**Kick-off: arc welding robot cell for chair frames**

Office furniture works weld chair frames by hand and can't find enough welders. They need a six-axis arc welding robot with a turnover station. They run the cells and repair them with their own fitters. We build 300 cells a year.

**The work**
- The frame is one bent steel tube, 25 x 1.5, measuring 500 wide, 325 deep and 540 high on its centre lines.
- A 12 mm rod joins its front uprights, 205 below the top. Both rod ends are welded from two opposite sides.
- Turning the work 180° may take 3 s.

**The robot**
- Reach: 1450 mm from the base axis to the wrist centre.
- Payload: 6 kg at the tool face, on top of the torch.
- Tool face: ISO 9409-1-40-4-M6.
- Repeatability: ±0.1 mm.
- Speed: three main axes 150°/s, three wrist axes 300°/s.
- The base axis turns at least 150° each way.
- The bare arm must hang on a 200 kg hoist.

**Supplies**
- Servo supply of 220 V, 4 kW, and air at 6 bar. Control cabinet, welder and fence are separate.
- Air-cooled torch, 350 A at 60% duty. Its cable is 19 mm thick with a 22 mm end, and mustn't catch on the frame.
- 1.0 mm wire on EN ISO 544 spools up to 300 x 103, with 20 kg of wire.

**Conditions**
- Spatter and grinding dust: IP54 for motors, gearing and belts.
- After a stop, or when power or air fails, arm and work stay where they are.
- Welding current must not pass through bearings or into the building.
- Any motor can be changed on site without taking a joint apart.

We are a machining and welding shop. Tooling has to pay for itself on 300 cells a year, and fitters assemble with hand tools and one hoist.

**Design reasoning**

**What the frame asks of the arm**

The rod's ends are the hard seams. I put the turning axis 1060 mm in front of the robot and 955 high, which brings a rod end 1258 mm from the base axis at a height of 925. With the torch straight down, the wire tip is 614 mm below the wrist centre. On a 600 mm riser the shoulder is 1040 high, so the wrist centre stands about 1210 mm from the shoulder. A 620 mm lower arm, and a forearm 640 long on a 200 mm elbow offset, give 620 + 670 = 1290 mm. With the shoulder 160 mm forward, that makes the 1450 asked for.

The heaviest static case is the arm stretched out level. The 6 kg alone gives 6 x 9.81 x 1.44 = 85 N m at the shoulder. With torch, feeder and the arm's own weight I estimate 531 N m at J2 and 166 N m at J3.

This decides the materials. Base and turret are ductile iron, since they stand still or only turn about the vertical. From the lower arm outward everything cast is aluminium A356. I put the lower arm at 20 kg. In iron it would gain about 32 kg, which adds 32 x 9.81 x 0.31 = 97 N m and takes J2 to about 630 N m, over its 600.

**Getting the torch cable to the tool**

A cable strapped along the outside of the wrist is easy to change, but it wraps round the hand as J6 turns and catches on a frame only 500 wide. I take it through the middle instead. It enters a 33 mm sleeve in J4, arches over the forearm, enters the wrist from behind and leaves through a 25 mm bore in J6. The 22 mm end passes both. A swivel in the shock sensor lets J6 turn without twisting it.

This settles the front of the arm. A fork would hold the wrist more stiffly, but its second leg would shut the cable in on the left and take the room beside the wrist, so one beam on the right carries the wrist. A J6 motor in the forearm would need a bevel pair in the space the cable takes. So the 0.15 kW motor rides on the wrist beside the bore and drives by a belt.

**Six drives**

J1 to J3 use cycloidal reducers, whose own bearings carry the joints. The hollow joints J4 to J6 use strain wave units with crossed roller bearings.

- **J1:** 1.5 kW, 105:1. That is 4.8 x 105 x 0.8, or about 400 N m, all of it for acceleration.
- **J2:** 2 kW, 121:1. The motor gives 6.37 x 121 x 0.8 = 617 N m and the reducer limits it to 600. At 105:1 only 535 would remain against 531.
- **J3:** 0.75 kW, 105:1. The motor could give 200 N m, but the reducer is rated at 167.
- **J4:** 0.4 kW, a 30/54 spur pair before 50:1, rated 54 N m.
- **J5:** the same motor, a 24/30 belt before 50:1, rated 25 N m. Payload and torch ask 16 N m and the wrist about 6 more.
- **J6:** an 18/32 belt before a 30:1 unit, which gives 31:1 because its circular spline turns the tool. That makes about 55 in all, rated 12 N m.

Every motor has a spring-applied brake. Hard stops stand just beyond the travel of the three main axes; J4 to J6 rely on software limits. At J1 the stop is a steel pin in a polyurethane sleeve, at J2 and J3 buffers on cast lugs and on a steel post. J2's rear buffer takes 1500 / 0.112 = 13.4 kN at peak torque, or 22 MPa on its 28 mm face. That is high for polyurethane, so I treat it as a wear part. This stays open: post and heel need a wider buffer before release.

**Castings and plate**

At 300 a year I expect a sand pattern to pay and a die not to, which the foundry's prices have to show. The castings get 1 to 1.5° of draft on most walls and 3 to 5 mm of stock on nearly all machined faces. The lower arm is an open shell with zigzag ribs, because a plain open section would twist. The riser and the station's frame and stands are S235, sawn, laser cut and welded. The riser's top is faced, tapped and reamed after welding, so the base lands flat on its two pins.

**Turning the frame over**

A servo positioner would stop anywhere, but only two positions are needed and the 4 kW is already tight. A pneumatic rack actuator gives 90 N m at 6 bar. Its stroke is 184°, so at each end it still presses a 20 mm pin on a locked stop screw. That screw is the datum, not the cylinder. Counterweights leave an estimated imbalance of 35 N m, and a spring-applied caliper holds 115 N m whenever its air is off.

**Lines and current**

Loose cables through J1 would twist. The six lines stand on edge in one band that winds like a clock spring between the base wall and a 160 mm drum. It has room for 186° each way, and its tightest moving bend is 85.5 mm, or 7.8 times the thickest line. Two conduits carry the lines up the lower arm.

Welding current of 350 A at 60% duty is 271 A effective. Two 35 mm² cables carry it at 3.9 A/mm². It returns through the fixture and a rotary earth coupling on the tail trunnion. Pillow blocks, stop blocks and caliper stand on 2 mm phenolic shims with insulating bushes. A steel dowel would bridge a shim, so stop blocks and caliper are placed by their screws and bushes alone.

**Building and repairing it**

The turret gets its J1 drive and cable drum, then goes on the base, and both go on the riser. The J2 drive and lower arm follow. Elbow and forearm are built up on the bench and hoisted on. J6's reducer, motor and belt sit on one head, built in the open and then screwed to the wrist.

The J1 motor lifts out past a flat on the shoulder. J4's pinion is 48 mm across and leaves through the 50 mm motor pilot, once the feeder's bracket is off. J5's motor comes out on its plate from under the belt cover. For J6 the torch, nose and motor cap come off, then the whole head. The encoder cells sit behind a hatch with four screws.

**Check against the brief**

- Reach: met, 1450.5 mm.
- Payload: to be tested. J2 has some margin. J3 has almost none, with 166 of 167 N m, and this is the arm's weakest point. It needs a larger reducer or a lighter forearm.
- Tool face: met, with four M6 screws on a 40 mm circle, a 50 mm spigot and a 25 mm bore.
- Repeatability: to be tested. Backlash in J4's spur pair alone moves the wire tip by up to 0.05 mm.
- Speed: J1 and J3 reach 150°/s at 2625 rpm, and J6 300°/s at 2756, inside the motors' rated 3000. J2 needs 3025, J5 3125 and J4 4500 rpm, so these three are to be tested. A rated 3000 doesn't promise these figures, so J2's motor is ordered with a top speed of at least 3600 rpm, and J4's and J5's with at least 5000.
- Base travel: met, ±165°.
- Turnover: 2 s at the planned 90°/s, to be tested with a loaded table. How the swing is slowed before the pin meets its screw has to be worked out first.
- Supply: to be tested. The motors' ratings add up to 5.2 kW, so 4 kW holds only if the axes don't all work hard together. The control therefore caps their joint draw at 4 kW, which may cost speed.
- Hoist: the bare arm is estimated at 155 kg, to be weighed. The whole cell comes to about 465 kg.
- Hand tools: they don't seat J1's stop pin, with its 0.06 mm press fit, so the shop has to press it in beforehand.
- Torch: the cable passes both bores. Its arch over the forearm is the one loop left that could catch, to be tested on the seams. Cable heating at 350 A is to be tested too.
- Spools: met. The largest clears the post's arm by 11 mm.
- IP54: seals and gaskets are in place, to be tested.
- Holding without power or air: the caliper has 115 N m against 35 once the actuator is vented. Under air the actuator adds 90, and 125 N m would turn the table. The valves must therefore vent it whenever the caliper shuts, which the model doesn't show yet. The arm's brakes are to be tested.
- Stray current: to be proved with a meter at assembly. The smallest gap is 1 mm, between the two end switches and their rod. Cleaning won't keep it free of spatter, so the rod is phenolic and only its 16 mm tip is steel. The switches' nuts are plastic, since steel ones would stand 1.5 mm from the pillow block. The switches themselves stand 4 mm from it.
- Motor changes: met for J1 to J5. J6's reducer stays whole, but its front seal and the head must come off, so there it is missed. Its motor must come out alone instead, with lid and cap off: the lid's window reaches the pulley's screw, and pulley and belt stay in place. What has to be worked out is how the motor's nut plate, loose once the screws are out, is caught again. This has to be tried. The arm has to hang on the hoist while J2's or J3's motor is out, since the brake goes with it. The brakes of J4 to J6 go with their motors too, so the hand must first point straight down.

**J6's motor change still open**

The model below is still built for taking the whole head off. Whether J6's motor can come out alone can be settled in a trial.

design.py (build123d, millimetres) builds the pieces and their assembly, and ends with product, the parts list, where each made piece names the folder of its shop programs. Part 1 of 6:

FILE: design.py
"""Six-axis hollow-wrist arc welding robot, 1450 mm reach, on its riser, with its chair frame turnover station."""

import math
from bisect import bisect
from collections import namedtuple
from functools import cache
from itertools import accumulate

from build123d import *


# Each link is drawn in its own frame: X forward, Y to the robot's left, Z up, with the lower arm upright and the forearm level.
RISER_H = 600
SHOULDER_X, SHOULDER_Z = 160, 440
ARM_L = 620
ELBOW_Z = 200
FOREARM_L = 640
FLANGE_X = 150
POSE = {"J1": 2, "J2": -33, "J3": -3, "J4": 0, "J5": 88, "J6": 0}  # J2, J3 and J5 count forward and down
TRAVEL = {"J1": (-165, 165), "J2": (-75, 135), "J3": (-170, 83), "J4": (-180, 180), "J5": (-130, 130), "J6": (-360, 360)}

STOCK = 3  # on each machined face of a casting
DRAFT = 1.5
LEAD = 0.5  # chamfer at the mouth of a seat
BREAK = 0.3  # chamfer on a cut edge that a hand meets
SLIP = 0.04  # off a pilot that slides into its seat
GASKET_T, GASKET_GAP = 1.5, 1.2  # as cut, and as the screws squeeze it
PITCH = {3: 0.5, 4: 0.7, 5: 0.8, 6: 1, 8: 1.25, 10: 1.5, 12: 1.75, 16: 2}
CLEAR = {3: 3.4, 4: 4.5, 5: 5.5, 6: 6.6, 8: 9, 10: 11, 12: 13.5, 16: 18}

# Bought drives, to catalogue sizes; the motors have the plain pilot and the stock shaft of their frame
Servo = namedtuple("Servo", "face pilot pilot_h circle screw flange shaft shoulder reach key end_screw stator brake encoder")
SERVO_130 = Servo(130, 110, 6, 145, 8, 12, 22, 8, 55, 6, 6, 130, 45, 35)
SERVO_130L = SERVO_130._replace(stator=155)
SERVO_80 = Servo(80, 70, 3, 90, 6, 8, 19, 4, 35, 6, 5, 85, 32, 23)
SERVO_60 = Servo(60, 50, 3, 70, 5, 7, 14, 10, 30, 5, 5, 68, 31, 20)
SERVO_40 = Servo(40, 30, 2.5, 46, 3, 5, 8, 10, 25, 3, 3, 60, 26, 16)
# A reducer's z = 0 is its case flange's seat; its spigot lies behind that, its inner ring ends at z = face.
Reducer = namedtuple("Reducer", "outer flange circle count screw spigot spigot_h nose nose_h ring face ring_circle ring_count ring_screw shaft hollow ratio")
RV_60 = Reducer(183, 20, 169, 16, 8, 153, 18, 153, 44, 130, 51, 100, 12, 10, 34, 0, 121)
RV_42 = Reducer(159, 22, 148, 16, 6, 134, 18, 134, 42, 112, 48, 84, 9, 10, 34, 0, 105)
RV_20 = Reducer(145, 20, 135, 16, 6, 124, 17, 123, 42, 105, 48, 70, 6, 10, 30, 0, 105)
WAVE_32 = Reducer(142, 17, 132, 12, 5, 118, 12, 120, 24, 110, 41, 100, 12, 5, 45, 36, 50)
WAVE_20 = Reducer(90, 14, 84, 12, 3, 76, 9, 76, 17, 70, 28, 62, 12, 3, 30, 21, 50)
WAVE_25 = Reducer(110, 14, 102, 12, 4, 92, 9, 92, 19, 85, 34, 70, 8, 4, 38, 29, 30)


# ---------------------------------------------------------------- sketches and features
# A side ("+Y") is the way a face looks; a point on it is (y, z), (x, z) or (x, y).
WAY = {s + a: Vector(*[(1 if s == "+" else -1) * (a == b) for b in "XYZ"]) for s in "+-" for a in "XYZ"}


def spot(side, level, at=(0, 0)):
    point = list(at[:2])
    point.insert("XYZ".index(side[1]), level)
    return Vector(*point)


def on(side, level, at=(0, 0)):
    return Plane(spot(side, level, at), x_dir=spot(side, 0, (1, 0)), z_dir=WAY[side])


def polar(r, angle, at=(0, 0)):
    return at[0] + r * math.cos(math.radians(angle)), at[1] + r * math.sin(math.radians(angle))


def ring(d, count, at=(0, 0), start=None):
    """Points on a bolt circle."""
    return [polar(d / 2, (180 / count if start is None else start) + 360 * k / count, at) for k in range(count)]


def grid(us, vs):
    return [(u, v) for u in us for v in vs]


def moved(points, by):
    return [(u + by[0], v + by[1]) for u, v in points]


# An outline is a list of circles (u, v, r), anticlockwise, joined by their tangents; a negative r is a hollow corner.
def disc(d, at=(0, 0)):
    return [(*at, d / 2)]


def oblong(u0, u1, v0, v1, r):
    return [(u0 + r, v0 + r, r), (u1 - r, v0 + r, r), (u1 - r, v1 - r, r), (u0 + r, v1 - r, r)]


def square(side, r, at=(0, 0)):
    return oblong(at[0] - side / 2, at[0] + side / 2, at[1] - side / 2, at[1] + side / 2, r)


def slot(a, b, width):
    return [(*a, width / 2), (*b, width / 2)]


def cornered(corners):
    """An outline from the corners (u, v, r) of a polygon."""
    circles = []
    for a, (u, v, r), b in zip(corners[-1:] + corners, corners, corners[1:] + corners):
        back, forth = Vector(a[0] - u, a[1] - v).normalized(), Vector(b[0] - u, b[1] - v).normalized()
        centre = Vector(u, v) + (back + forth).normalized() * (r / math.sin(math.radians(back.get_angle(forth)) / 2))
        circles.append((centre.X, centre.Y, math.copysign(r, forth.cross(back).Z)))
    return circles


def grown(outline, by):
    return [(u, v, r + by) for u, v, r in outline]


def arcs(outline):
    """Each circle with the angles at which the outline meets and leaves it."""
    out = [math.degrees(math.atan2(b[1] - a[1], b[0] - a[0]) - math.acos((a[2] - b[2]) / math.dist(a[:2], b[:2]))) for a, b in zip(outline, outline[1:] + outline)]
    return [(c, a, a + ((b - a) % 360 if c[2] >= 0 else -((a - b) % 360))) for c, a, b in zip(outline, out[-1:] + out, out)]


def sketch(outline, side="+Z", level=0):
    if len(outline) == 1:
        return Face(Wire.make_circle(outline[0][2], on(side, level, outline[0])))
    bends = [[spot(side, level, polar(c[2], t, c)) for t in (a, (a + b) / 2, b)] for c, a, b in arcs(outline)]
    edges = []
    for bend, after in zip(bends, bends[1:] + bends):
        if (bend[0] - bend[2]).length > 1e-6:
            edges.append(Edge.make_three_point_arc(*bend))
        if (bend[2] - after[0]).length > 1e-6:
            edges.append(Edge.make_line(bend[2], after[0]))
    return Face(Wire(edges))


def pad(outline, side, start, end, mode=Mode.ADD):
    """Extrudes an outline along the side's axis from start to end."""
    extrude(sketch(outline, side, start), abs(end - start), dir=spot(side, math.copysign(1, end - start)), mode=mode)


def pocket(outline, side, start, end):
    pad(outline, side, start, end, Mode.SUBTRACT)


def round_solid(profile, side="+Z", at=(0, 0)):
    """A profile of (diameter, level) or (diameter, level, corner radius), revolved about the side's axis through at."""
    points = [spot(side, p[1], (at[0] + p[0] / 2, at[1])) for p in profile]
    face = Face(Wire.make_polygon(points))
    for p, point in zip(profile, points):
        if len(p) > 2:
            face = face.fillet_2d(p[2], [face.vertices().sort_by_distance(point)[0]])
    return Solid.revolve(face, 360, Axis(spot(side, 0, at), WAY[side]))


def turned(profile, side="+Z", at=(0, 0), mode=Mode.ADD):
    add(round_solid(profile, side, at), mode=mode)


def steps(*lands):
    """The profile of a stepped shaft or bore from its lands (diameter, from, to)."""
    return [(0, lands[0][1]), *[(d, z) for d, *ends in lands for z in ends], (0, lands[-1][2])]


def bore(*lands, side="+Z", at=(0, 0)):
    turned(steps(*lands), side, at, Mode.SUBTRACT)


def holes(d, side, points, start, end):
    add([round_solid(steps((d, start, end)), side, at) for at in points], mode=Mode.SUBTRACT)


def polygon(corners, side, start, end, mode=Mode.ADD):
    face = Face(Wire.make_polygon([spot(side, start, c) for c in corners]))
    extrude(face, abs(end - start), dir=spot(side, math.copysign(1, end - start)), mode=mode)


def roof(side, level, pull):
    """Drafts a flat face by one degree both ways from the parting, which runs through 0 along the pull."""
    way, across = WAY[side], WAY[pull]
    ridge, fall, along = spot(side, level), way * (-200 * math.tan(math.radians(1))), way.cross(across)
    corners = [ridge, ridge + across * 200 + fall, ridge + across * 200 + way * 12, ridge - across * 200 + way * 12, ridge - across * 200 + fall]
    extrude(Face(Wire.make_polygon([c - along * 800 for c in corners])), 1600, dir=along, mode=Mode.SUBTRACT)


def spaced(outline, count, out=0):
    """Points at even steps along an outline, or that far outside it."""
    rim = sketch(outline).outer_wire()
    points = (rim.position_at(u) + rim.tangent_at(u).cross(WAY["+Z"]) * out for u in ((k + 0.5) / count for k in range(count)))
    return [(round(p.X, 1), round(p.Y, 1)) for p in points]


Fold = namedtuple("Fold", "path side t r")  # the middle line of a bent sheet, seen from that side; thickness; inside radius


def folded(fold, start, end):
    """Extrudes a bent sheet's section along its bends."""
    points = [Vector(*p) for p in fold.path]
    runs = [(b - a).normalized() for a, b in zip(points, points[1:])]
    left, right = [], []
    for point, a, b in zip(points, runs[:1] + runs, runs + runs[-1:]):
        out, turn = Vector(-(a + b).Y, (a + b).X) * (fold.t / 2 / (1 + a.dot(b))), a.cross(b).Z
        for edge, corner, inner in ((left, point + out, turn > 0), (right, point - out, turn < 0)):
            edge.append((corner.X, corner.Y, 0 if abs(turn) < 1e-9 else fold.r + fold.t * (not inner)))
    pad(cornered(right + left[::-1]), fold.side, start, end)


def drafted(outline, side, parting, ends, edge=0, draft=DRAFT):
    """A cast block: widest at the parting, drafted toward each end, where its edges are rounded."""
    with BuildPart() as block:
        for end in ends:
            out = ("+" if end > parting else "-") + side[1]
            face = sketch(outline, out, parting)
            extrude(face if face.normal_at().dot(WAY[out]) > 0 else -face, abs(end - parting), taper=draft)
        for end, r in zip(ends, edge if isinstance(edge, tuple) else (edge, edge)):
            if r:
                fillet([e for e in block.edges() if abs(e.center().dot(WAY["+" + side[1]]) - end) < 1e-3], r)
    return block.part


# A buffer stands on the flank of one cast lug and meets the flank of another end-on. The two lugs' drafts run opposite ways, so their flanks lie parallel.
LUG_DRAFT = 1
Buffer = namedtuple("Buffer", "d high stud")
BUMPER = Buffer(28, 20, 12)


def swung(outline, angle, at=(0, 0)):
    """Points or circles that are given along and across a radius at that angle."""
    return [(*polar(v, angle + 90, polar(u, angle, at)), *r) for u, v, *r in outline]


def stop_lug(outline, parting, level, ends, edge=2):
    """A lug along Y that has its outline at the level of its buffer."""
    return drafted(grown(outline, abs(level - parting) * math.tan(math.radians(LUG_DRAFT))), "+Y", parting, ends, edge, LUG_DRAFT)


def flank(at, angle, parting, level):
    """A buffer's place on a lug's flank, which looks along the angle."""
    return Plane(spot("+Y", level, at), z_dir=spot("+Y", math.copysign(math.tan(math.radians(LUG_DRAFT)), level - parting), polar(1, angle))).location


def make_gasket(outline, window, screws, size):
    with BuildPart() as gasket:
        pad(outline, "+Z", 0, GASKET_T)
        pocket(window, "+Z", 0, GASKET_T)
        holes(CLEAR[size], "+Z", screws, 0, GASKET_T)
    return gasket.part


# Machined features. A Cut clears its outline from its floor at level up to top; kind is "face", "bore" (finished to size) or
# "seat" (finished to size, with a lead-in); "mouth" is the lead-in alone, at the far end of a bore, and "groove" an O-ring's way along its outline.
Cut = namedtuple("Cut", "name side level top outline kind", defaults=("face",))
# Holes start at level and go into the piece; kind is "drill", "tap", "ream" or "counterbore". Slanted ones are given in a frame of their own.
Holes = namedtuple("Holes", "name side level points d depth kind through pitch frame", defaults=("drill", True, None, Location()))


def tapped(name, side, level, points, size, depth, through=False, pitch=None):
    return Holes(name, side, level, points, size, depth, "tap", through, pitch or PITCH[size])


def drilled(name, side, level, points, size, depth):
    return Holes(name, side, level, points, CLEAR[size], depth)


def counterbored(name, side, level, points, d, depth):
    return Holes(name, side, level, points, d, depth, "counterbore", False)


def sunk(side, level, depth):
    return level - depth if side[0] == "+" else level + depth


def mouth(name, side, level, outline):
    return Cut(name, side, sunk(side, level, 2 * LEAD), level, outline, "mouth")


DOWEL_D, DOWEL_L, DOWEL_DEPTH = 6, 12, 8
DIAMOND_HALF = DOWEL_DEPTH - 0.5  # a second dowel, or one beside a pilot, has a diamond head, and is caught between the floors of its two holes
NOTCH_W, NOTCH_DEPTH = 5, 6
FACE_SEAL, FACE_CORD = 40, 2.5  # the O-ring between a cycloidal reducer's grease bore and its output bolts
MOTOR_SEALS, SEAL_WAY = {130: (110, 2), 80: (75, 1.5), 60: (55, 1.5)}, 2.5  # bore and cord of the O-ring under each frame's flange, and the width of its way
PINION_FLOOR = 4  # from a motor's shaft end to its cycloidal reducer's seat


def dowelled(side, level, points):
    return Holes("dowels", side, level, points, DOWEL_D, DOWEL_DEPTH, "ream", False)


def zero_notch(side, level, r, angle, at=(0, 0), depth=NOTCH_DEPTH):
    """One of two notches across a joint: a gauge key drops into both when the axis stands at zero."""
    return Cut("zero notch", side, sunk(side, level, depth), level, slot(polar(r + NOTCH_W / 2, angle, at), polar(r + 14, angle, at), NOTCH_W))


def stud_hole(place):
    return tapped("bumper", "+Z", 0, [(0, 0)], 8, BUMPER.stud + 2)._replace(frame=place)


def output_dowel(u, at=(0, 0)):
    return polar(u.ring_circle / 2 - 12 if u.ring_count > 6 else u.ring_circle / 2, 0, at)


def output_seat(name, side, level, u, at=(0, 0)):
    """What a cycloidal reducer's output lies in: a pilot, a recess for the face seal, and a dowel."""
    return [Cut(f"{name} seat", side, level, sunk(side, level, -5), disc(u.ring, at), "seat"),
            Cut(f"{name} seal recess", side, sunk(side, level, 0.8 * FACE_CORD), level, disc(FACE_SEAL + 2 * FACE_CORD, at), "bore"), dowelled(side, level, [output_dowel(u, at)])]


def motor_seat(name, side, level, m, at=(0, 0)):
    """The lead-in for a motor's pilot, and the way of its O-ring: a recess round a long pilot, a groove in the face beside a short one."""
    inner, cord = MOTOR_SEALS[m.face]
    floor = sunk(side, level, 0.8 * cord)
    if inner == m.pilot:
        return [Cut(f"{name} seal recess", side, floor, level, disc(inner + 2 * SEAL_WAY, at), "bore"), mouth(f"{name} pilot", side, floor, disc(m.pilot, at))]
    return [Cut(f"{name} seal groove", side, floor, level, disc(inner + 2 * cord - SEAL_WAY, at), "groove"), mouth(f"{name} pilot", side, level, disc(m.pilot, at))]


def machine(features):
    """Takes the features out of the piece that is being built."""
    faces, seats, drills = [], [], []
    for f in features:
        out = 1 if f.side[0] == "+" else -1
        if isinstance(f, Holes):
            core = [(f.d - f.pitch, f.level - out * (f.depth + 3 * f.pitch), f.level - out * f.depth)] if f.kind == "tap" and not f.through else []
            drills += [f.frame * round_solid(steps(*core, (f.d, f.level - out * f.depth, f.level + out)), f.side, at) for at in f.points]
        elif f.kind == "groove":
            inner, outer = (2 * f.outline[0][2] + way * SEAL_WAY for way in (-1, 1))
            seats.append(round_solid([(inner, f.level), (outer, f.level), (outer, f.top + out), (inner, f.top + out)], f.side, f.outline[0]))
        elif f.kind in ("seat", "mouth"):
            d = 2 * f.outline[0][2]
            seats.append(round_solid([(0, f.level), (d, f.level), (d, f.top - out * LEAD), (d + 4 * LEAD, f.top + out * LEAD), (0, f.top + out * LEAD)], f.side, f.outline[0]))
        else:
            faces.append(Solid.extrude(sketch(f.outline, f.side, f.level), WAY[f.side] * (abs(f.top - f.level) + STOCK)))
    for tools in (faces, seats, drills):
        if tools:
            add(tools, mode=Mode.SUBTRACT)


# ---------------------------------------------------------------- sculpted links
def section(x, y0, y1, z0, z1, n, mid, slope, side):
    """The outline across X at x: y0 to y1 wide at height mid, z0 to z1 high."""
    y, half, edges = (y0 + y1) / 2, (y1 - y0) / 2, []
    for high, power in zip((z1 - mid, z0 - mid), n if isinstance(n, tuple) else (n, n)):
        if abs(high) < 1e-6:
            edges.append(Edge.make_line((x, y1, mid), (x, y0, mid)))
            continue
        lean = min(slope * abs(high), 0.6 * half)
        turns = [k * math.pi / 400 for k in range(401)]
        rise = [abs(math.sin(t)) ** (2 / power) if 0 < k < 400 else 0 for k, t in enumerate(turns)]
        fine = [Vector(x, y + (half - lean * r) * math.copysign(abs(math.cos(t)) ** (2 / power), math.cos(t)), mid + high * r) for t, r in zip(turns, rise)]
        run = [0, *accumulate((b - a).length for a, b in zip(fine, fine[1:]))]
        spots = [(bisect(run, s := run[-1] * k / 12) - 1, s) for k in range(1, 12)]
        points = [fine[0], *(fine[i] + (fine[i + 1] - fine[i]) * ((s - run[i]) / (run[i + 1] - run[i])) for i, s in spots), fine[-1]]
        ways = [Vector(0, -lean, way * high).normalized() * (run[-1] / 12) for way in (1, -1)]
        edges.append(Edge.make_spline(points, ways, parameters=list(range(13)), scale=False))
    return Wire([edges[side < 0], Edge.make_line((x, y0, mid), (x, y1, mid))] if side else edges)


def even(rows):
    """Rows at even steps, on curves that pass through the given ones and never overshoot them."""
    flat = [(*r[:5], *(r[5] if isinstance(r[5], tuple) else (r[5], r[5])), r[6]) for r in rows]
    steps = [math.hypot(b[0] - a[0], max(abs(v - u) for u, v in zip(a[1:5], b[1:5]))) for a, b in zip(flat, flat[1:])]
    rates = [[(v - u) / h for u, v in zip(a, b)] for a, b, h in zip(flat, flat[1:], steps)]
    slopes = [rates[0], *([2 * p * q / (p + q) if p * q > 0 else 0 for p, q in zip(a, b)] for a, b in zip(rates, rates[1:])), rates[-1]]
    out, count = [], min(max(round(sum(steps) / 25), 10), 24)
    for i in range(count):
        s, k = i * sum(steps) / (count - 1), 0
        while k < len(steps) - 1 and s > steps[k]:
            s, k = s - steps[k], k + 1
        t, h = s / steps[k], steps[k]
        r = [(1 + 2 * t) * (1 - t) ** 2 * a + t * (1 - t) ** 2 * h * p + t * t * (3 - 2 * t) * b + t * t * (t - 1) * h * q for a, b, p, q in zip(flat[k], flat[k + 1], slopes[k], slopes[k + 1])]
        out.append((*r[:5], (r[5], r[6]), r[7]))
    return out


def body(rows, at=Plane.XY, draft=DRAFT):
    """A smooth solid along X through rows (x, y0, y1, z0, z1, n, mid), drafted from its parting at mid."""
    return Solid.make_loft([at * section(*r, math.tan(math.radians(draft)), 0) for r in even(rows)])


UPRIGHT = Plane((0, 0, 0), x_dir=(0, 0, 1), z_dir=(0, 1, 0))  # rows run up Z and give (z, x0, x1, y0, y1)


# ---------------------------------------------------------------- base
BASE_SIDE, BASE_BOLTS, FOOT_T, JACK_PITCH = 340, 300, 20, 260
BASE_D, BASE_H, BASE_WALL = 335, 163, 7
BASE_FLOOR = (2, 22)  # it carries the pedestal, and so the whole overturning moment
BOX_X, BOX_W = -240, 262  # connector box
BOX_WINDOW = oblong(-108, 108, 24, 140, 14)
BOX_SCREWS = grid((-119, 119), (40, 124)) + grid((-45, 45), (14, 150))
J1_SEAT = BASE_H + 3  # the turret's underside
PEDESTAL_Z, PEDESTAL_D, PEDESTAL_T = J1_SEAT - RV_42.face, 128, 18
J1_STOP, STOP_BOSS_D, STOP_PIN_D, STOP_PIN_SEAT, STOP_SLEEVE_D, STOP_SLEEVE_H = (-205, 0), 54, 30, 30, 60, 36  # a steel pin in a polyurethane sleeve
J1_ZERO_R, ZERO_PAD_W = 165, 20
BASE_DOWELS = [(-BASE_BOLTS / 2, 115), (BASE_BOLTS / 2, -115)]  # a round pin and a diamond pin
DIAMOND_D, DIAMOND_H, DIAMOND_SHANK = 8, 10, 7
# The J1 lines stand on edge as one band, which winds round a drum under the turret like a clock spring. It has 2.8 turns at J1 = 0, room for 186 degrees each way,
# and no bend that moves is tighter than 7.8 diameters. Its outer end is clamped to the base's wall, and a fence carries that wall across the tunnel
BAND = {"signal": (11, 30), "power 1": (11, 51), "power 2": (11, 62.5), "gas": (6, 71.5), "weld 1": (11, 90.5), "weld 2": (11, 102)}  # diameter and height of each line
BAND_SCREWS, BAND_TOP = grid((0,), (40.5, 80)), 110
BAND_ENDS = (270, 3 * 360 + 198)  # the clamps on the base and on the turret
FENCE_END, BAND_IN = 200, 234  # the lines come in past the fence's end, and meet the wall
GLIDE_SCREWS = ring(162, 2, start=90)
WALL_LEAN = 1
J1_FELT = (317, 329, 4)  # keeps dust out of the gap under the turret
FOOT_HOLES = grid((-BASE_BOLTS / 2, BASE_BOLTS / 2), (-BASE_BOLTS / 2, BASE_BOLTS / 2))
BASE_DRAINS = Holes("drains", "-Z", BASE_FLOOR[0], ring(270, 8), 8, BASE_FLOOR[1] - BASE_FLOOR[0] + 1)


def wall_r(z):
    """The inside of the base's wall."""
    return BASE_D / 2 - BASE_WALL - (z - BASE_FLOOR[1]) * math.tan(math.radians(WALL_LEAN))


WALL_CLAMP = Rot(0, 0, BAND_ENDS[0] - 180) * Pos(-wall_r(0), 0) * Rot(0, WALL_LEAN, 0) * on("+X", 0).location  # z looks inward
WALL_T = BASE_D / 2 - wall_r(-STOCK)


@cache
def base_form():
    half = BASE_SIDE / 2
    with BuildPart() as form:
        add(drafted(disc(BASE_D), "+Z", -STOCK, [BASE_H + STOCK], draft=1))
        add([drafted(oblong(*sorted((x * 85, x * half)), *sorted((y * 85, y * half)), 14), "+Z", -STOCK, [FOOT_T + 2], 2) for x, y in grid((-1, 1), (-1, 1))])
        add(drafted(oblong(BOX_X - 10, -60, -BOX_W / 2, BOX_W / 2, 6), "+Z", -STOCK, [BASE_H - 2], 2.5, draft=1))
        split(bisect_by=Plane.YZ.offset(BOX_X))
        add(drafted(disc(STOP_BOSS_D, J1_STOP), "+Z", BASE_H - 10, [BASE_H + STOCK]))
        add(drafted(oblong(-ZERO_PAD_W / 2 - 3, ZERO_PAD_W / 2 + 3, 150, J1_ZERO_R + 9, 5), "+Z", -STOCK, [BASE_H + STOCK], draft=1))
    return form.part


@cache
def base_room():
    """The ring in which the harness loops, and the tunnel from the connectors."""
    rim, floor, top = PEDESTAL_Z + 5 + STOCK, BASE_FLOOR[1], BASE_H + 10
    fence_end = polar(BASE_D / 2 - BASE_WALL / 2, FENCE_END)
    with BuildPart() as fence:
        add(drafted(disc(BASE_D), "+Z", -STOCK, [BAND_TOP], 2, WALL_LEAN))
        split(bisect_by=Plane.XZ.offset(-fence_end[1]), keep=Keep.BOTTOM)
        add(drafted(disc(2 * BASE_WALL, fence_end), "+Z", -STOCK, [BAND_TOP + 1], 2, WALL_LEAN))
    with BuildPart() as room:
        pad(BOX_WINDOW, "-X", -90, BOX_X - 10)
        add(drafted(oblong(BOX_X + 16, -80, 9 - BOX_W / 2, BOX_W / 2 - 9, 10), "+Z", 80, [floor - 1, BASE_H - 11], 6, draft=1))
        add(fence.part, mode=Mode.SUBTRACT)
        turned([(0, rim), (PEDESTAL_D, rim, 3), (PEDESTAL_D + 4, floor, 8), (2 * wall_r(floor), floor, 8), (2 * wall_r(top), top), (0, top)])
        add(drafted(disc(STOP_BOSS_D, J1_STOP), "+Z", BASE_H, [BASE_H - STOP_PIN_SEAT + 1], 3, draft=3), mode=Mode.SUBTRACT)
    return room.part


@cache
def base_recess():
    """The hollow underside, and the well through which the J1 bolts go in."""
    top, well = BASE_FLOOR[0], PEDESTAL_Z - PEDESTAL_T - STOCK
    with BuildPart() as recess:
        turned([(0, -12), (304, -12), (300, top, 3), (116, top, 4), (110, well, 3), (0, well)])
        add([drafted(disc(20, at), "+Z", top - 1, [top + 3], 1.5, draft=3) for at in BASE_DRAINS.points])
    return recess.part


@cache
def base_casting():
    return base_form() - base_room() - base_recess()


BASE_CUTS = [
    Cut("mounting face", "-Z", 0, -STOCK, oblong(BOX_X - 80, 250, -250, 250, 40)),
    counterbored("bolt seats", "-Z", PEDESTAL_Z - PEDESTAL_T - STOCK, [(0, 0), *ring(RV_42.ring_circle, RV_42.ring_count)], 18, STOCK),
    drilled("output bolts", "-Z", PEDESTAL_Z - PEDESTAL_T, ring(RV_42.ring_circle, RV_42.ring_count), RV_42.ring_screw, PEDESTAL_T + 1),
    tapped("grease nipple", "-Z", PEDESTAL_Z - PEDESTAL_T, [(0, 0)], 8, PEDESTAL_T + 5 + STOCK, True),
    drilled("anchor bolts", "-Z", 0, FOOT_HOLES, 16, FOOT_T + 3),
    tapped("jacking holes", "-Z", 0, grid((-JACK_PITCH / 2, JACK_PITCH / 2), (-BASE_BOLTS / 2 - 4, BASE_BOLTS / 2 + 4))[2:], 10, FOOT_T + 3, True),
    dowelled("-Z", 0, BASE_DOWELS[:1]),
    Holes("diamond pin", "-Z", 0, BASE_DOWELS[1:], DIAMOND_D, DIAMOND_H + 0.5, "ream", False),
    Cut("rim", "+Z", BASE_H, BASE_H + STOCK, disc(BASE_D + 12)),
    zero_notch("+Z", BASE_H, J1_ZERO_R, 90),
    Cut("stop pad", "+Z", BASE_H, BASE_H + STOCK, disc(STOP_BOSS_D + 8, J1_STOP)),
    Cut("stop pin", "+Z", BASE_H - STOP_PIN_SEAT, BASE_H, disc(STOP_PIN_D, J1_STOP), "seat"),
    Cut("pedestal", "+Z", PEDESTAL_Z + 5, PEDESTAL_Z + 5 + STOCK, disc(PEDESTAL_D + 12)),
    *output_seat("reducer", "+Z", PEDESTAL_Z, RV_42),
    counterbored("washer seats", "+Z", FOOT_T + 2, FOOT_HOLES, 32, 2),
]
BASE_JIG_HOLES = [BASE_DRAINS, tapped("connector plate", "-X", BOX_X, BOX_SCREWS, 5, 9), tapped("glide ring", "+Z", BASE_FLOOR[1], GLIDE_SCREWS, 4, 9),
                  drilled("band clamp", "-Z", -WALL_T, BAND_SCREWS, 5, WALL_T + 1)._replace(frame=WALL_CLAMP)]


def make_base():
    with BuildPart() as base:
        add(base_casting())
        machine(BASE_CUTS + BASE_JIG_HOLES)
    return base.part


PRESS = 0.06
STOP_PIN = [(0, -STOP_PIN_SEAT), (STOP_PIN_D - 1, -STOP_PIN_SEAT), (STOP_PIN_D + PRESS, 1.5 - STOP_PIN_SEAT), (STOP_PIN_D + PRESS, STOP_SLEEVE_H), (38, STOP_SLEEVE_H), (38, STOP_SLEEVE_H + 3), (36, STOP_SLEEVE_H + 4), (0, STOP_SLEEVE_H + 4)]


def make_j1_stop_pin():
    with BuildPart() as pin:
        turned(STOP_PIN)
    return pin.part


# ---------------------------------------------------------------- turret
TURRET_D, DECK_Z, DECK_UNDER = 332, 207, 198
MOTOR_GAP = SERVO_130.reach + PINION_FLOOR  # from the reducer's seat to its motor's face, at J1 and J2
J1_MOTOR_Z, J1_BOSS = J1_SEAT + MOTOR_GAP, 122
SHOULDER = (SHOULDER_X, SHOULDER_Z)
CHEEK_D, J2_SEAT, J2_RIM, J2_ZERO_R = 204, -38, -66, 95
CHEEK_FLAT = SERVO_130.face / 2 + 2.5  # lets the J1 motor lift out
J1_OUTLET, J2_OUTLET = (0, 72), (SHOULDER_X, J2_SEAT + RV_60.spigot_h + 1)  # where old grease leaves
J2_MOTOR_Y = J2_SEAT + MOTOR_GAP
CHEEK_BACK, J2_BOSS_D, J2_WALL = 13, 176, 24
TURRET_NECK = [(200, 71, 156, -80, 90, 3, 0), (250, 70, 178, -74, 72, 3.5, 0), (300, 71, 203, -67, 40, 4, 0), (345, 75, 224, -63, 9, 5, 0), (410, 86, 238, -60, 6, 5, 0)]
TURRET_HOLLOW = [(185, 88, 144, -62, 72, 3, 0), (250, 79, 168, -64, 61, 3.5, 0), (300, 80, 193, -57, 29, 4, 0), (335, 83, 208, -55, 6, 5, -8)]
DECK_RIBS, DECK_RIB_T = (-58, -33, -11, 11, 33, 58), 12  # they tie the neck's foot to the reducer's boss and the skirt
J1_LUG, J1_LUG_W = oblong(159, 222, J1_SEAT + 2, J1_SEAT + 38, 6), 36
# The forward stop, 1.5 degrees past the travel: a lug on the neck carries two buffers, which the lower arm's lug meets with 10 kN at peak torque
J2_OVERRUN = 1.5
J2_STOP_R, J2_STOP_Y, J2_STOP_ANGLE, J2_FLANK, J2_BUMPER_PITCH = 150, -52, 90 - TRAVEL["J2"][1] - J2_OVERRUN, 14, 32
J2_BUMPER_V, J2_LUG_END = -J2_FLANK - BUMPER.high, J2_STOP_R + J2_BUMPER_PITCH + 4
J2_LUG = swung(cornered([(96, -70, 4), (146, -124, 4), (J2_LUG_END, -56, 12), (J2_LUG_END, J2_BUMPER_V, 4), (96, J2_BUMPER_V, 4)]), J2_STOP_ANGLE, SHOULDER)
J2_BUMPERS = [flank(at, J2_STOP_ANGLE + 90, 0, J2_STOP_Y) for at in swung([(J2_STOP_R + side * J2_BUMPER_PITCH / 2, J2_BUMPER_V) for side in (-1, 1)], J2_STOP_ANGLE, SHOULDER)]
J2_BUMPER_HOLES = [stud_hole(place) for place in J2_BUMPERS]
J2_STOP, STOP_POST_D, STOP_POST_L = (48, -83), 28, 145  # the rear stop
STOP_STUD, STOP_STUD_L, STOP_STUD_DEPTH, STUD_BOSS_W = 12, 35, 19, 26  # the post's stud stands in a boss on the first rib
HARNESS_WAY = oblong(-80, -12, -138, -92, 12)
DRUM_EARS = [polar(126, angle) for angle in (72, 180, 288)]
SPOOL_FOOT = [(-136, 50), (-100, 70), (-104, 104), (-66, 128)]
SPOOL_PAD = cornered([(-190, 34, 10), (-84, 34, 10), (-46, 118, 10), (-46, 190, 10), (-190, 190, 10)])
HARNESS_BOX = (-100, 25, -148, -84)
HARNESS_BOX_SCREWS = [(12, -91), (-87, -91), (12, -141)]
TURRET_BLOCK_AT, BLOCK_PITCH, TURRET_EARTH = (-48, -129), 84, (8, -101)
TURRET_BLOCK_SCREWS = [(TURRET_BLOCK_AT[0] + way * BLOCK_PITCH / 2, TURRET_BLOCK_AT[1]) for way in (-1, 1)]


@cache
def turret_form():
    with BuildPart() as cheek:
        add(drafted(disc(CHEEK_D, SHOULDER), "+Y", 0, [J2_RIM - STOCK, CHEEK_BACK], 2, draft=1))
        add(drafted(disc(J2_BOSS_D, SHOULDER), "+Y", 0, [J2_MOTOR_Y + STOCK], draft=1))
        roof("-X", CHEEK_FLAT, "+Y")
    with BuildPart() as form:
        turned([(0, J1_SEAT - STOCK - 2), (TURRET_D, J1_SEAT - STOCK - 2), (TURRET_D, DECK_Z + 5, 10), (0, DECK_Z + 5)])
        roof("+Z", DECK_Z + 5, "+Y")
        roof("-Z", J1_SEAT - STOCK - 2, "+Y")
        add(drafted(oblong(-J1_BOSS / 2, J1_BOSS / 2, 190, J1_MOTOR_Z + STOCK, 2.5), "+Y", 0, [-J1_BOSS / 2, J1_BOSS / 2], 1, draft=1))
        add(drafted(J1_LUG, "+Y", 0, [-J1_LUG_W / 2, J1_LUG_W / 2], 4))
        add(drafted(oblong(-ZERO_PAD_W / 2, ZERO_PAD_W / 2, J1_SEAT - 2, J1_SEAT + 16, 2), "+Y", 150, [J1_ZERO_R + 6]))
        add(body(TURRET_NECK, UPRIGHT, 3))
        add(cheek.part)
        add(stop_lug(J2_LUG, 0, J2_STOP_Y, [J2_RIM, 4]))
    return form.part


@cache
def turret_room():
    """The hollows under the deck and in the neck, and the way of the J1 pinion."""
    low, boss, rough, pilot = J1_SEAT - 12, RV_42.outer + 6, RV_42.spigot - 2 * STOCK, SERVO_130.pilot - 2 * STOCK
    with BuildPart() as room:
        turned([(boss, low), (TURRET_D - 16, low), (TURRET_D - 18, DECK_UNDER, 6), (boss + 2, DECK_UNDER, 6)])
        add(body(TURRET_HOLLOW, UPRIGHT))
        add([drafted(slot(polar(70, angle), polar(170, angle), DECK_RIB_T), "+Z", DECK_Z + 3, [low]) for angle in DECK_RIBS], mode=Mode.SUBTRACT)
        add(drafted(slot(polar(70, DECK_RIBS[0]), J2_STOP, STUD_BOSS_W), "+Z", DECK_Z + 3, [low]), mode=Mode.SUBTRACT)
        holes(20, "+Z", SPOOL_FOOT, DECK_UNDER - 6, DECK_UNDER + 1)
        turned([(0, low), (rough, low), (rough, J1_SEAT + 27, 4), (pilot, J1_SEAT + 29), (pilot, J1_MOTOR_Z + 12), (0, J1_MOTOR_Z + 12)])
        pad(slot((0, 40), (0, J1_OUTLET[1] - 2), 14), "+Z", J1_SEAT + 22, DECK_UNDER - 1)
    return room.part


@cache
def shoulder_room():
    wide, rough, pilot = RV_60.outer + 2 - 2 * STOCK, RV_60.spigot - 2 * STOCK, SERVO_130.pilot - 2 * STOCK
    with BuildPart() as room:
        turned([(0, J2_RIM - 10), (wide, J2_RIM - 10), (wide, J2_SEAT - STOCK, 3), (rough, J2_SEAT - STOCK), (rough, J2_MOTOR_Y - J2_WALL - 2, 3), (pilot, J2_MOTOR_Y - J2_WALL), (pilot, J2_MOTOR_Y + 10), (0, J2_MOTOR_Y + 10)], "+Y", SHOULDER)
        pocket(oblong(0, CHEEK_FLAT + 7, SHOULDER_Z - 60, SHOULDER_Z + 60, 0), "+Y", J2_RIM - 10, J2_SEAT)
    return room.part


@cache
def turret_casting():
    return turret_form() - turret_room() - shoulder_room()


def drive_seat(u, side, seat, motor_side, at=(0, 0)):
    """What a reducer and its 130 frame motor sit on; both pilots are cut from the reducer's side."""
    return [
        Cut("reducer pilot", side, seat + u.spigot_h + 3, seat, disc(u.spigot, at), "seat"),
        Cut("motor pilot", side, seat + MOTOR_GAP + STOCK + 1, seat + 23, disc(SERVO_130.pilot, at), "bore"),
        tapped("reducer case", side, seat, ring(u.circle, u.count, at), u.screw, u.screw + 9),
        tapped("motor", motor_side, seat + MOTOR_GAP, ring(SERVO_130.circle, 4, at), SERVO_130.screw, 15),
    ]


TURRET_CUTS = [
    Cut("underside", "-Z", J1_SEAT, J1_SEAT - STOCK - 2, disc(TURRET_D + 16)),
    zero_notch("-Z", J1_SEAT, J1_ZERO_R, 90),
    *drive_seat(RV_42, "-Z", J1_SEAT, "+Z"),
    Cut("J1 motor face", "+Z", J1_MOTOR_Z, J1_MOTOR_Z + STOCK, oblong(-66, J1_BOSS / 2 + 0.3, -66, 66, 5)),
    *motor_seat("J1 motor", "+Z", J1_MOTOR_Z, SERVO_130),
    Cut("stop post seat", "+Z", DECK_Z, DECK_Z + 5, disc(STOP_POST_D + 2, J2_STOP)),
    tapped("stop post", "+Z", DECK_Z, [J2_STOP], STOP_STUD, STOP_STUD_DEPTH),
    Cut("spool pad", "+Z", DECK_Z, DECK_Z + 5, SPOOL_PAD),
    Cut("harness box pad", "+Z", DECK_Z, DECK_Z + 5, oblong(HARNESS_BOX[0] - 12, HARNESS_BOX[1] + 8, -185, HARNESS_BOX[3] + 6, 10)),
    *[Cut("clamping flat", "+Z", DECK_Z, DECK_Z + 5, oblong(-160, 160, *sorted((100 * side, 190 * side)), 10)) for side in (-1, 1)],
    Cut("harness way", "+Z", DECK_UNDER - 2, DECK_Z, HARNESS_WAY),
    tapped("spool bracket", "+Z", DECK_Z, SPOOL_FOOT, 8, 16, True),
    tapped("harness box", "+Z", DECK_Z, HARNESS_BOX_SCREWS, 5, 10, True),
    tapped("plug block", "+Z", DECK_Z, [*TURRET_BLOCK_SCREWS, TURRET_EARTH], 4, 11),
    tapped("drum", "+Z", DECK_Z + 5, DRUM_EARS, 5, DECK_Z + 5 - DECK_UNDER, True),
    tapped("J1 grease outlet", "+Z", DECK_Z + 4, [J1_OUTLET], 8, 15, True),
    Cut("cheek rim", "-Y", J2_RIM, J2_RIM - STOCK, disc(CHEEK_D + 10, SHOULDER)),
    Cut("reducer pocket", "-Y", J2_SEAT, J2_RIM, disc(RV_60.outer + 2, SHOULDER)),
    Cut("rim's notch", "-Y", J2_SEAT, J2_RIM, oblong(CHEEK_FLAT - 14, CHEEK_FLAT + 20, SHOULDER_Z - 33, SHOULDER_Z + 33, 10)),
    *drive_seat(RV_60, "-Y", J2_SEAT, "+Y", SHOULDER),
    Cut("J2 motor face", "+Y", J2_MOTOR_Y, J2_MOTOR_Y + STOCK, disc(J2_BOSS_D + 8, SHOULDER)),
    *motor_seat("J2 motor", "+Y", J2_MOTOR_Y, SERVO_130, SHOULDER),
    zero_notch("-Y", J2_RIM, J2_ZERO_R, 0, SHOULDER),
]
J2_OUTLET_HOLE = tapped("J2 grease outlet", "+Z", SHOULDER_Z + CHEEK_D / 2, [J2_OUTLET], 8, 27)
TURRET_MOUNTS = tapped("mounting holes", "-Z", DECK_UNDER, [(-138, -20), (-120, -66), (-100, 0), (-28, 91), (2, 93), (32, 91), (-75, -66)], 6, 15, True)  # plugged after machining


def make_turret():
    with BuildPart() as turret:
        add(turret_casting())
        machine([*TURRET_CUTS, TURRET_MOUNTS, J2_OUTLET_HOLE, *J2_BUMPER_HOLES])
    return turret.part


STOP_POST_HOLES = [tapped("stud", "-Z", 0, [(0, 0)], STOP_STUD, STOP_STUD_DEPTH), tapped("bumper", "+Z", STOP_POST_L, [(0, 0)], 8, 14),
                   Holes("tommy bar", "+X", STOP_POST_D / 2, [(0, STOP_POST_L - 30)], 10, STOP_POST_D)]


def make_j2_stop_post():
    """It carries the bumper on which the lower arm's heel lands."""
    with BuildPart() as post:
        pad(disc(STOP_POST_D), "+Z", 0, STOP_POST_L)
        machine(STOP_POST_HOLES)
    return post.part


# ---------------------------------------------------------------- lower arm
ARM_PARTING, ARM_WALL, RIB_T = -122, 9, 8
ELBOW_AT = (0, ARM_L)
J2_OUT, J2_HUB_D, J2_HUB = J2_SEAT - RV_60.face, 202, (-68, -130)
J3_SEAT, J3_ZERO_R = -80, 73
J3_OUT, J3_HUB_D, J3_HUB = J3_SEAT - RV_20.face, 160, (-108, -164)
HUB_T = 18
ARM_ROWS = [(0, -94, 94, -126, -72, 6, ARM_PARTING), (80, -88, 86, -146, -71, 6, ARM_PARTING), (170, -80, 72, -170, -78, 7, ARM_PARTING), (270, -76, 62, -185, -94, 7, ARM_PARTING),
            (420, -72, 58, -189, -108, 7, ARM_PARTING), (540, -71, 64, -179, -111, 6, ARM_PARTING), (620, -70, 70, -154, -112, 6, ARM_PARTING)]
RIB_START, RIB_STEP, RIBS = 50, 78, 7  # the ribs zigzag from flange to flange, so that the open section doesn't twist
# The J2 lug stands on a spine that ties it to the hub, the skin and the first rib
ARM_LUG, ARM_LUG_TOP = oblong(J2_FLANK - 40, J2_FLANK, J2_STOP_R - J2_BUMPER_PITCH, J2_STOP_R + J2_BUMPER_PITCH, 3), J2_STOP_Y + BUMPER.d / 2
ARM_SPINE = oblong(J2_FLANK - 42, J2_FLANK + 2, J2_HUB_D / 2 - 20, J2_STOP_R + 40, 3)
# The rear stop: a heel, cast in one with hub, flange and skin, lands flat on the post's buffer, with 13 kN at peak torque
HEEL_U, HEEL_V, HEEL_T = SHOULDER_X - J2_STOP[0], SHOULDER_Z - DECK_Z - STOP_POST_L - BUMPER.high, 36
ARM_HEEL, HEEL_TOP = swung(oblong(J2_HUB_D / 2 - 36, HEEL_U + 20, HEEL_V - HEEL_T, HEEL_V, 3), 180 + TRAVEL["J2"][0] - J2_OVERRUN), J2_HUB[0] - 2
# At J3 a steel dog on the elbow's neck meets one of two buffers, 3.5 degrees past the travel, with 3.8 kN at peak torque. Each has a lug behind it, cast in one with a flange.
J3_STOP_R, J3_STOP_Y, DOG_ANGLE, DOG_W, J3_LUG_L, J3_OVERRUN = 108, -93, 46, 30, 32, 3.5
J3_STOPS = [(DOG_ANGLE - end + way * J3_OVERRUN, way) for end, way in zip(TRAVEL["J3"], (1, -1))]  # where the dog stands, and the way it comes
J3_BUMPER_V, J3_LUG_TOP = DOG_W / 2 + BUMPER.high, J3_STOP_Y + BUMPER.d / 2
J3_LUG_U = (J3_STOP_R - J3_LUG_L / 2, J3_STOP_R + J3_LUG_L / 2)
J3_LUGS = [swung(oblong(*J3_LUG_U, *sorted((way * J3_BUMPER_V, way * (J3_BUMPER_V + J3_LUG_L))), 2.5), angle, ELBOW_AT) for angle, way in J3_STOPS]
J3_BUMPERS = [flank(*swung([(J3_STOP_R, way * J3_BUMPER_V)], angle, ELBOW_AT), angle - 90 * way, ARM_PARTING, J3_STOP_Y) for angle, way in J3_STOPS]
J3_BUMPER_HOLES = [stud_hole(place) for place in J3_BUMPERS]
CLAMP_AT = [(215, -182), (470, -190)]  # height and face of each conduit clamp's pad
CLAMP_PITCH = 72
CLAMP_SCREWS = [grid((-CLAMP_PITCH / 2, CLAMP_PITCH / 2), (z,)) for z, _ in CLAMP_AT]
ARM_BOSS, ARM_BOSS_D, ARM_BOSS_Y = (42, 352), 22, -192  # for a user's hose clip
ARM_DRAINS = Holes("drains", "-Y", -192, [*grid((-42, 30), (116,)), *grid((-34, 22), (292,)), *grid((-18, 14), (530,))], 6, 50)

@cache
def arm_form():
    with BuildPart() as form:
        add(body(ARM_ROWS, UPRIGHT))
        add([drafted(disc(J2_HUB_D), "+Y", ARM_PARTING, [J2_HUB[0] + STOCK, J2_HUB[1]], (2.5, 7)), drafted(disc(J3_HUB_D, ELBOW_AT), "+Y", ARM_PARTING, [J3_HUB[0] + STOCK, J3_HUB[1]], (2.5, 18))])
        add([stop_lug(ARM_LUG, ARM_PARTING, J2_STOP_Y, [ARM_LUG_TOP + STOCK]), *[stop_lug(outline, ARM_PARTING, J3_STOP_Y, [J3_LUG_TOP + STOCK, ARM_PARTING - 12]) for outline in J3_LUGS]])
        add(stop_lug(ARM_HEEL, ARM_PARTING, J2_STOP[1], [HEEL_TOP, ARM_PARTING - 6]))
        add([drafted(slot(*ends, 24), "+Y", -140, [face - STOCK], 2) for ends, (_, face) in zip(CLAMP_SCREWS, CLAMP_AT)])
        add(drafted(disc(ARM_BOSS_D + 2, ARM_BOSS), "+Y", -150, [ARM_BOSS_Y - STOCK], 2))
        add([drafted(disc(J2_HUB_D - 30), "+Y", -55, [J2_OUT + 5 + STOCK], 3, draft=3), drafted(disc(RV_20.ring - 4, ELBOW_AT), "+Y", -95, [ARM_PARTING + 1], 3, draft=3),
             drafted(disc(RV_20.ring_circle + 36, ELBOW_AT), "+Y", -195, [J3_OUT - HUB_T - STOCK], 3, draft=3)], mode=Mode.SUBTRACT)
    return form.part


def rib_ends():
    """Where the ribs meet the flanges, the rear and the front one in turn."""
    ends = []
    for k in range(-1, RIBS + 2):
        z = RIB_START + k * RIB_STEP
        row = min(ARM_ROWS, key=lambda r: abs(r[0] - z))
        ends.append((row[1 + k % 2], z))
    return ends


def bay(corners):
    """The triangle between two ribs and a flange."""
    a, b, c = (Vector(*p) for p in corners)
    turn = 1 if (b - a).cross(c - a).Z > 0 else -1
    return grown(cornered([(*p, 6 + RIB_T / 2) for p in corners[::turn]]), -RIB_T / 2)


@cache
def arm_bays():
    """The pockets between the ribs, open toward the inside."""
    ends = rib_ends()
    with BuildPart() as bays:
        add(body([(z, x0 + ARM_WALL - 2, x1 - ARM_WALL + 2, y0 + ARM_WALL, -30, 8, -60) for z, x0, x1, y0, *_ in ARM_ROWS], UPRIGHT))
        add(Compound([Solid.extrude(sketch(bay(ends[k:k + 3]), "+Y", -200), (0, 150, 0)) for k in range(1, RIBS)]), mode=Mode.INTERSECT)
        add([round_solid(steps((d, -200, -40)), "+Y", at) for d, at in ((J2_HUB_D + 3, (0, 0)), (J3_HUB_D + 3, ELBOW_AT))], mode=Mode.SUBTRACT)
        for outline in (ARM_SPINE, *[grown(outline, 1.5) for outline in (ARM_HEEL, *J3_LUGS)]):
            pocket(outline, "+Y", -200, -40)
        for ends, (_, face) in zip(CLAMP_SCREWS, CLAMP_AT):
            pocket(slot(*ends, 18), "+Y", face - 10, face + 18)
        pocket(disc(18, ARM_BOSS), "+Y", ARM_BOSS_Y - 10, ARM_BOSS_Y + 20)
    return bays.part


@cache
def arm_well():
    """The well for the J2 bolts."""
    return drafted(disc(RV_60.ring_circle + 40), "+Y", -175, [J2_OUT - HUB_T - STOCK], 3, draft=3)


@cache
def arm_casting():
    return arm_form() - arm_bays() - arm_well()


def arm_hub(name, at, out, rim, hub_d, unit):
    return [
        Cut(f"{name} rim", "+Y", rim, rim + STOCK, disc(hub_d + 8, at)),
        Cut(f"{name} pocket", "+Y", out + 5, rim, disc(unit.nose + 4, at)),
        *output_seat(name, "+Y", out, unit, at),
        Cut(f"{name} bolt seat", "-Y", out - HUB_T, out - HUB_T - STOCK, disc(unit.ring_circle + 24, at)),
        drilled(f"{name} bolts", "+Y", out, ring(unit.ring_circle, unit.ring_count, at), unit.ring_screw, HUB_T + STOCK),
        tapped(f"{name} grease nipple", "-Y", out - HUB_T, [at], 8, HUB_T, True),
    ]


ARM_CUTS = [
    *arm_hub("shoulder", (0, 0), J2_OUT, J2_HUB[0], J2_HUB_D, RV_60),
    *arm_hub("elbow", ELBOW_AT, J3_OUT, J3_HUB[0], J3_HUB_D, RV_20),
    zero_notch("+Y", J2_HUB[0], J2_ZERO_R, 0),
    zero_notch("+Y", J3_HUB[0], J3_ZERO_R, 180, ELBOW_AT),
    Cut("shoulder lug", "+Y", ARM_LUG_TOP, ARM_LUG_TOP + STOCK, grown(ARM_LUG, 7)),
    *[Cut("elbow lug", "+Y", J3_LUG_TOP, J3_LUG_TOP + STOCK, grown(outline, 7)) for outline in J3_LUGS],
    *[Cut("clamp pad", "-Y", face, face - STOCK, slot(*ends, 30)) for ends, (_, face) in zip(CLAMP_SCREWS, CLAMP_AT)],
    *[tapped("clamp", "-Y", face, ends, 5, 10) for ends, (_, face) in zip(CLAMP_SCREWS, CLAMP_AT)],
    Cut("boss", "-Y", ARM_BOSS_Y, ARM_BOSS_Y - STOCK, disc(ARM_BOSS_D + 8, ARM_BOSS)),
    tapped("boss", "-Y", ARM_BOSS_Y, [ARM_BOSS], 5, 10),
]


def make_lower_arm():
    with BuildPart() as arm:
        add(arm_casting())
        machine([*ARM_CUTS, ARM_DRAINS, *J3_BUMPER_HOLES])
    return arm.part


def screw_ring_t(u):
    return 4 if u.ring_screw == 10 else 2


def make_screw_ring(u):
    """A hard ring that spreads the load of a reducer's screw heads over the aluminium."""
    wide = 2 * u.ring_screw + 2
    with BuildPart() as plate:
        pad(disc(u.ring_circle + wide), "+Z", 0, screw_ring_t(u))
        bore((u.ring_circle - wide, 0, screw_ring_t(u)))
        holes(CLEAR[u.ring_screw], "+Z", ring(u.ring_circle, u.ring_count), 0, screw_ring_t(u))
    return plate.part


# ---------------------------------------------------------------- elbow
BARREL_D, BARREL_END, BARREL_MOUTH = 156, 101, 120
J3_GAP, J3_WALL = SERVO_80.reach + PINION_FLOOR, 11
J3_MOTOR_Y = J3_SEAT + J3_GAP
ELBOW_NECK = [(0, 0, 76), (129, 170, 16), (91, 170, 16), (55, 128, -20)]
NECK_Y, ELBOW_WALL = (-76, 45), 7
# The stop dog lies in a slot, whose flanks take the blow; two screws keep it from tipping, with 2.5 kN each
DOG_L, DOG_Y, DOG_SCREWS = 40, NECK_Y[0] + 3, grid((-10, 10), (0,))
DOG_H, DOG_AT = DOG_Y - J3_STOP_Y + BUMPER.d / 2, polar(J3_STOP_R, DOG_ANGLE)
DOG_SLOT = swung(oblong(-DOG_L / 2 - 5, DOG_L / 2 + 5, -DOG_W / 2 - 0.05, DOG_W / 2 + 0.05, 5), DOG_ANGLE, DOG_AT)
DOG_HOLES = [counterbored("heads", "+Z", DOG_H, DOG_SCREWS, 11, 7), drilled("screws", "+Z", DOG_H - 7, DOG_SCREWS, 6, DOG_H - 7)]
J4_AT = (0, ELBOW_Z)
GEAR_MODULE, J4_PINION_TEETH, J4_WHEEL_TEETH = 1.5, 30, 54  # the pinion comes out through its motor's pilot bore
J4_MOTOR_AT = (GEAR_MODULE * (J4_PINION_TEETH + J4_WHEEL_TEETH) / 2, ELBOW_Z)
GEARBOX_LOBE = (78, ELBOW_Z)
GEARBOX = [(-67, 151, 32), (*J4_AT, 84), (*GEARBOX_LOBE, 54), (*J4_AT, 84), (-67, 240, 32)]
GEARBOX_X, GEARBOX_FRONT = 70, 140
J4_SEAT = 149  # the forearm's root
J4_RING_X, J4_WALL, J4_RIM, J4_ZERO_R = J4_SEAT - WAVE_32.face, 10, J4_SEAT - 2, 77
GEARBOX_SCREWS = [*grid((-93,), (160, 232)), (-30, 123), (-29, 274), *[polar(78, a, J4_AT) for a in (-70, 70)], *[polar(48, a, GEARBOX_LOBE) for a in (-70, 0, 70)]]
J3_LID_D, LID_T, J3_LID_SCREWS = 138, 3, ring(129, 6)
J3_GASKET = (disc(J3_LID_D), disc(BARREL_MOUTH), J3_LID_SCREWS, 4)
GEARBOX_PLUGS = [(-78, 154), (-76, 244), (108, ELBOW_Z)]
J3_GLAND, J3_OUTLET = (BARREL_END - 31, 0), (J3_SEAT + RV_20.spigot_h + 1, 0)  # the motor's plugs pass the gland's hole, just under the lid
GEARBOX_DOWELS = [(-93, ELBOW_Z - 4), polar(48, 35, GEARBOX_LOBE)]  # they fix the gears' centre distance


@cache
def elbow_form():
    with BuildPart() as gearbox:
        pad(GEARBOX, "+X", GEARBOX_X - STOCK - 1, GEARBOX_FRONT)
        fillet(gearbox.edges().group_by(Axis.X)[-1], 10)
        roof("+X", GEARBOX_FRONT, "+Y")
        turned([(0, GEARBOX_X), (166, GEARBOX_X), (166, J4_RIM + STOCK + 1, 3), (0, J4_RIM + STOCK + 1)], "+X", J4_AT)
        roof("+X", J4_RIM + STOCK + 1, "+Y")
        roof("-X", GEARBOX_X - STOCK - 1, "+Y")
    with BuildPart() as form:
        add(drafted(disc(BARREL_D), "+Y", 0, [J3_SEAT - STOCK], draft=1))
        add(drafted(disc(BARREL_D), "+Y", 0, [BARREL_END + STOCK], 9, draft=1))
        add(drafted(ELBOW_NECK, "+Y", 0, NECK_Y, 9, draft=1))
        add(gearbox.part)
    return form.part


@cache
def elbow_room():
    """The J3 motor's barrel and the hollow neck."""
    rough, pilot, wide = RV_20.spigot - 2 * STOCK, SERVO_80.pilot - 2 * STOCK, BARREL_D - 2 * ELBOW_WALL - 6
    seat, wall = J3_MOTOR_Y + STOCK, J3_MOTOR_Y - J3_WALL - STOCK
    with BuildPart() as room:
        pad(grown(ELBOW_NECK, -ELBOW_WALL - 1), "+Y", NECK_Y[0] + ELBOW_WALL, NECK_Y[1] - ELBOW_WALL)
        pocket(grown(GEARBOX, -1.5), "+X", 40, 160)
        pocket(grown(DOG_SLOT, 4), "+Y", NECK_Y[0], DOG_Y + 7)
        pocket(slot(*swung(DOG_SCREWS, DOG_ANGLE, DOG_AT), 16), "+Y", NECK_Y[0], DOG_Y + 15)
        pocket(disc(BARREL_D - 6), "+Y", J3_SEAT, J3_MOTOR_Y - 1)
        pocket(disc(104), "+Y", J3_SEAT, seat)
        turned([(0, J3_SEAT - 12), (rough, J3_SEAT - 12), (rough, wall), (pilot, wall), (pilot, seat), (102, seat), (104, J3_MOTOR_Y - 1), (wide + 2, J3_MOTOR_Y - 1, 3), (wide + 2, BARREL_END - 18, 4),
                (BARREL_MOUTH, BARREL_END - 13), (BARREL_MOUTH, BARREL_END + 12), (0, BARREL_END + 12)], "+Y")
    return room.part


@cache
def gearbox_room():
    wall, shroud = J4_RING_X - J4_WALL - STOCK, WAVE_32.outer + 4
    with BuildPart() as room:
        pad(grown(GEARBOX, -12), "+X", GEARBOX_X - 12, wall)
        turned([(0, wall), (88, wall), (88, J4_RING_X + STOCK), (102, J4_RING_X + STOCK), (104, J4_RING_X + 5 + STOCK), (shroud + 2, J4_RING_X + 5 + STOCK, 4), (shroud + 2, J4_RIM + 12), (0, J4_RIM + 12)], "+X", J4_AT)
    return room.part


@cache
def elbow_casting():
    return elbow_form() - elbow_room() - gearbox_room()


ELBOW_CUTS = [
    Cut("reducer face", "-Y", J3_SEAT, J3_SEAT - STOCK, disc(BARREL_D + 8)),
    zero_notch("-Y", J3_SEAT, J3_ZERO_R, 180),
    Cut("reducer pilot", "-Y", J3_MOTOR_Y - J3_WALL, J3_SEAT, disc(RV_20.spigot), "seat"),
    Cut("motor pilot", "-Y", J3_MOTOR_Y + STOCK + 1, J3_MOTOR_Y - J3_WALL, disc(SERVO_80.pilot), "bore"),
    tapped("reducer case", "-Y", J3_SEAT, ring(RV_20.circle, RV_20.count), RV_20.screw, 17),
    tapped("J3 motor", "-Y", J3_MOTOR_Y - J3_WALL, ring(SERVO_80.circle, 4), SERVO_80.screw, J3_WALL + STOCK, True),
    Cut("dog's slot", "-Y", DOG_Y, NECK_Y[0], DOG_SLOT),
    tapped("dog", "-Y", DOG_Y, swung(DOG_SCREWS, DOG_ANGLE, DOG_AT), 6, 15, True),
    Cut("lid face", "+Y", BARREL_END, BARREL_END + STOCK, disc(BARREL_D + 4)),
    Cut("J3 motor face", "+Y", J3_MOTOR_Y, J3_MOTOR_Y + STOCK, disc(106)),
    *motor_seat("J3 motor", "+Y", J3_MOTOR_Y, SERVO_80),
    tapped("lid", "+Y", BARREL_END, J3_LID_SCREWS, 4, 8),
    Cut("J4 rim", "+X", J4_RIM, J4_RIM + STOCK + 1, disc(180, J4_AT)),
    zero_notch("+X", J4_RIM, J4_ZERO_R, 90, J4_AT),
    Cut("J4 pocket", "+X", J4_RING_X + 5, J4_RING_X + 5 + STOCK, disc(WAVE_32.ring + 20, J4_AT)),
    Cut("J4 seat", "+X", J4_RING_X, J4_RING_X + 5, disc(WAVE_32.ring, J4_AT), "seat"),
    drilled("J4 ring", "+X", J4_RING_X, ring(WAVE_32.ring_circle, WAVE_32.ring_count, J4_AT), WAVE_32.ring_screw, J4_WALL + STOCK),
    tapped("grease plugs", "+X", GEARBOX_FRONT, GEARBOX_PLUGS, 8, GEARBOX_FRONT - J4_RING_X + J4_WALL + STOCK, True),
    Cut("gearbox face", "-X", GEARBOX_X, GEARBOX_X - STOCK - 1, grown(GEARBOX, 3)),
    Cut("J4 screw seat", "-X", J4_RING_X - J4_WALL, J4_RING_X - J4_WALL - STOCK, [(*J4_AT, 57), (*GEARBOX_LOBE, 14)]),
    tapped("motor plate", "-X", GEARBOX_X, GEARBOX_SCREWS, 5, 12),
    dowelled("-X", GEARBOX_X, GEARBOX_DOWELS),
    tapped("J3 grease outlet", "-X", 1 - BARREL_D / 2, [J3_OUTLET], 6, 14),
    Cut("gland seat", "-X", 3 - BARREL_D / 2, -BARREL_D / 2, disc(36, J3_GLAND)),
    tapped("gland", "-X", 3 - BARREL_D / 2, [J3_GLAND], 25, 13, True, 1.5),
]


def make_elbow():
    with BuildPart() as elbow:
        add(elbow_casting())
        machine(ELBOW_CUTS)
    return elbow.part


def make_j3_stop_dog():
    with BuildPart() as dog:
        pad(oblong(-DOG_L / 2, DOG_L / 2, -DOG_W / 2, DOG_W / 2, 0), "+Z", 0, DOG_H)
        machine(DOG_HOLES)
    return dog.part


def make_j3_lid():
    with BuildPart() as lid:
        pad(disc(J3_LID_D), "+Z", 0, LID_T)
        holes(CLEAR[4], "+Z", J3_LID_SCREWS, 0, LID_T)
    return lid.part


# ---------------------------------------------------------------- forearm
WRIST_AT = (FOREARM_L, 0)
BEAM = [(195, -57, 40), (425, -22, 76), (*WRIST_AT, 54), (440, 642, -600), (200, 28, 45), (200, 0, 47)]
BEAM_Y, BELT_FLOOR, RIM = (-107, -67), -75, 11
STUB = [(193, -57, 38), (258, -53, 42), (256, 0, 60), (198, 30, 43), (198, 0, 45)]
STUB_Y = (58, 88)
ROOT_X, ROOT_Z = (164, 303), (-93, 6)
COLLAR_D, COLLAR_END = 164, 175
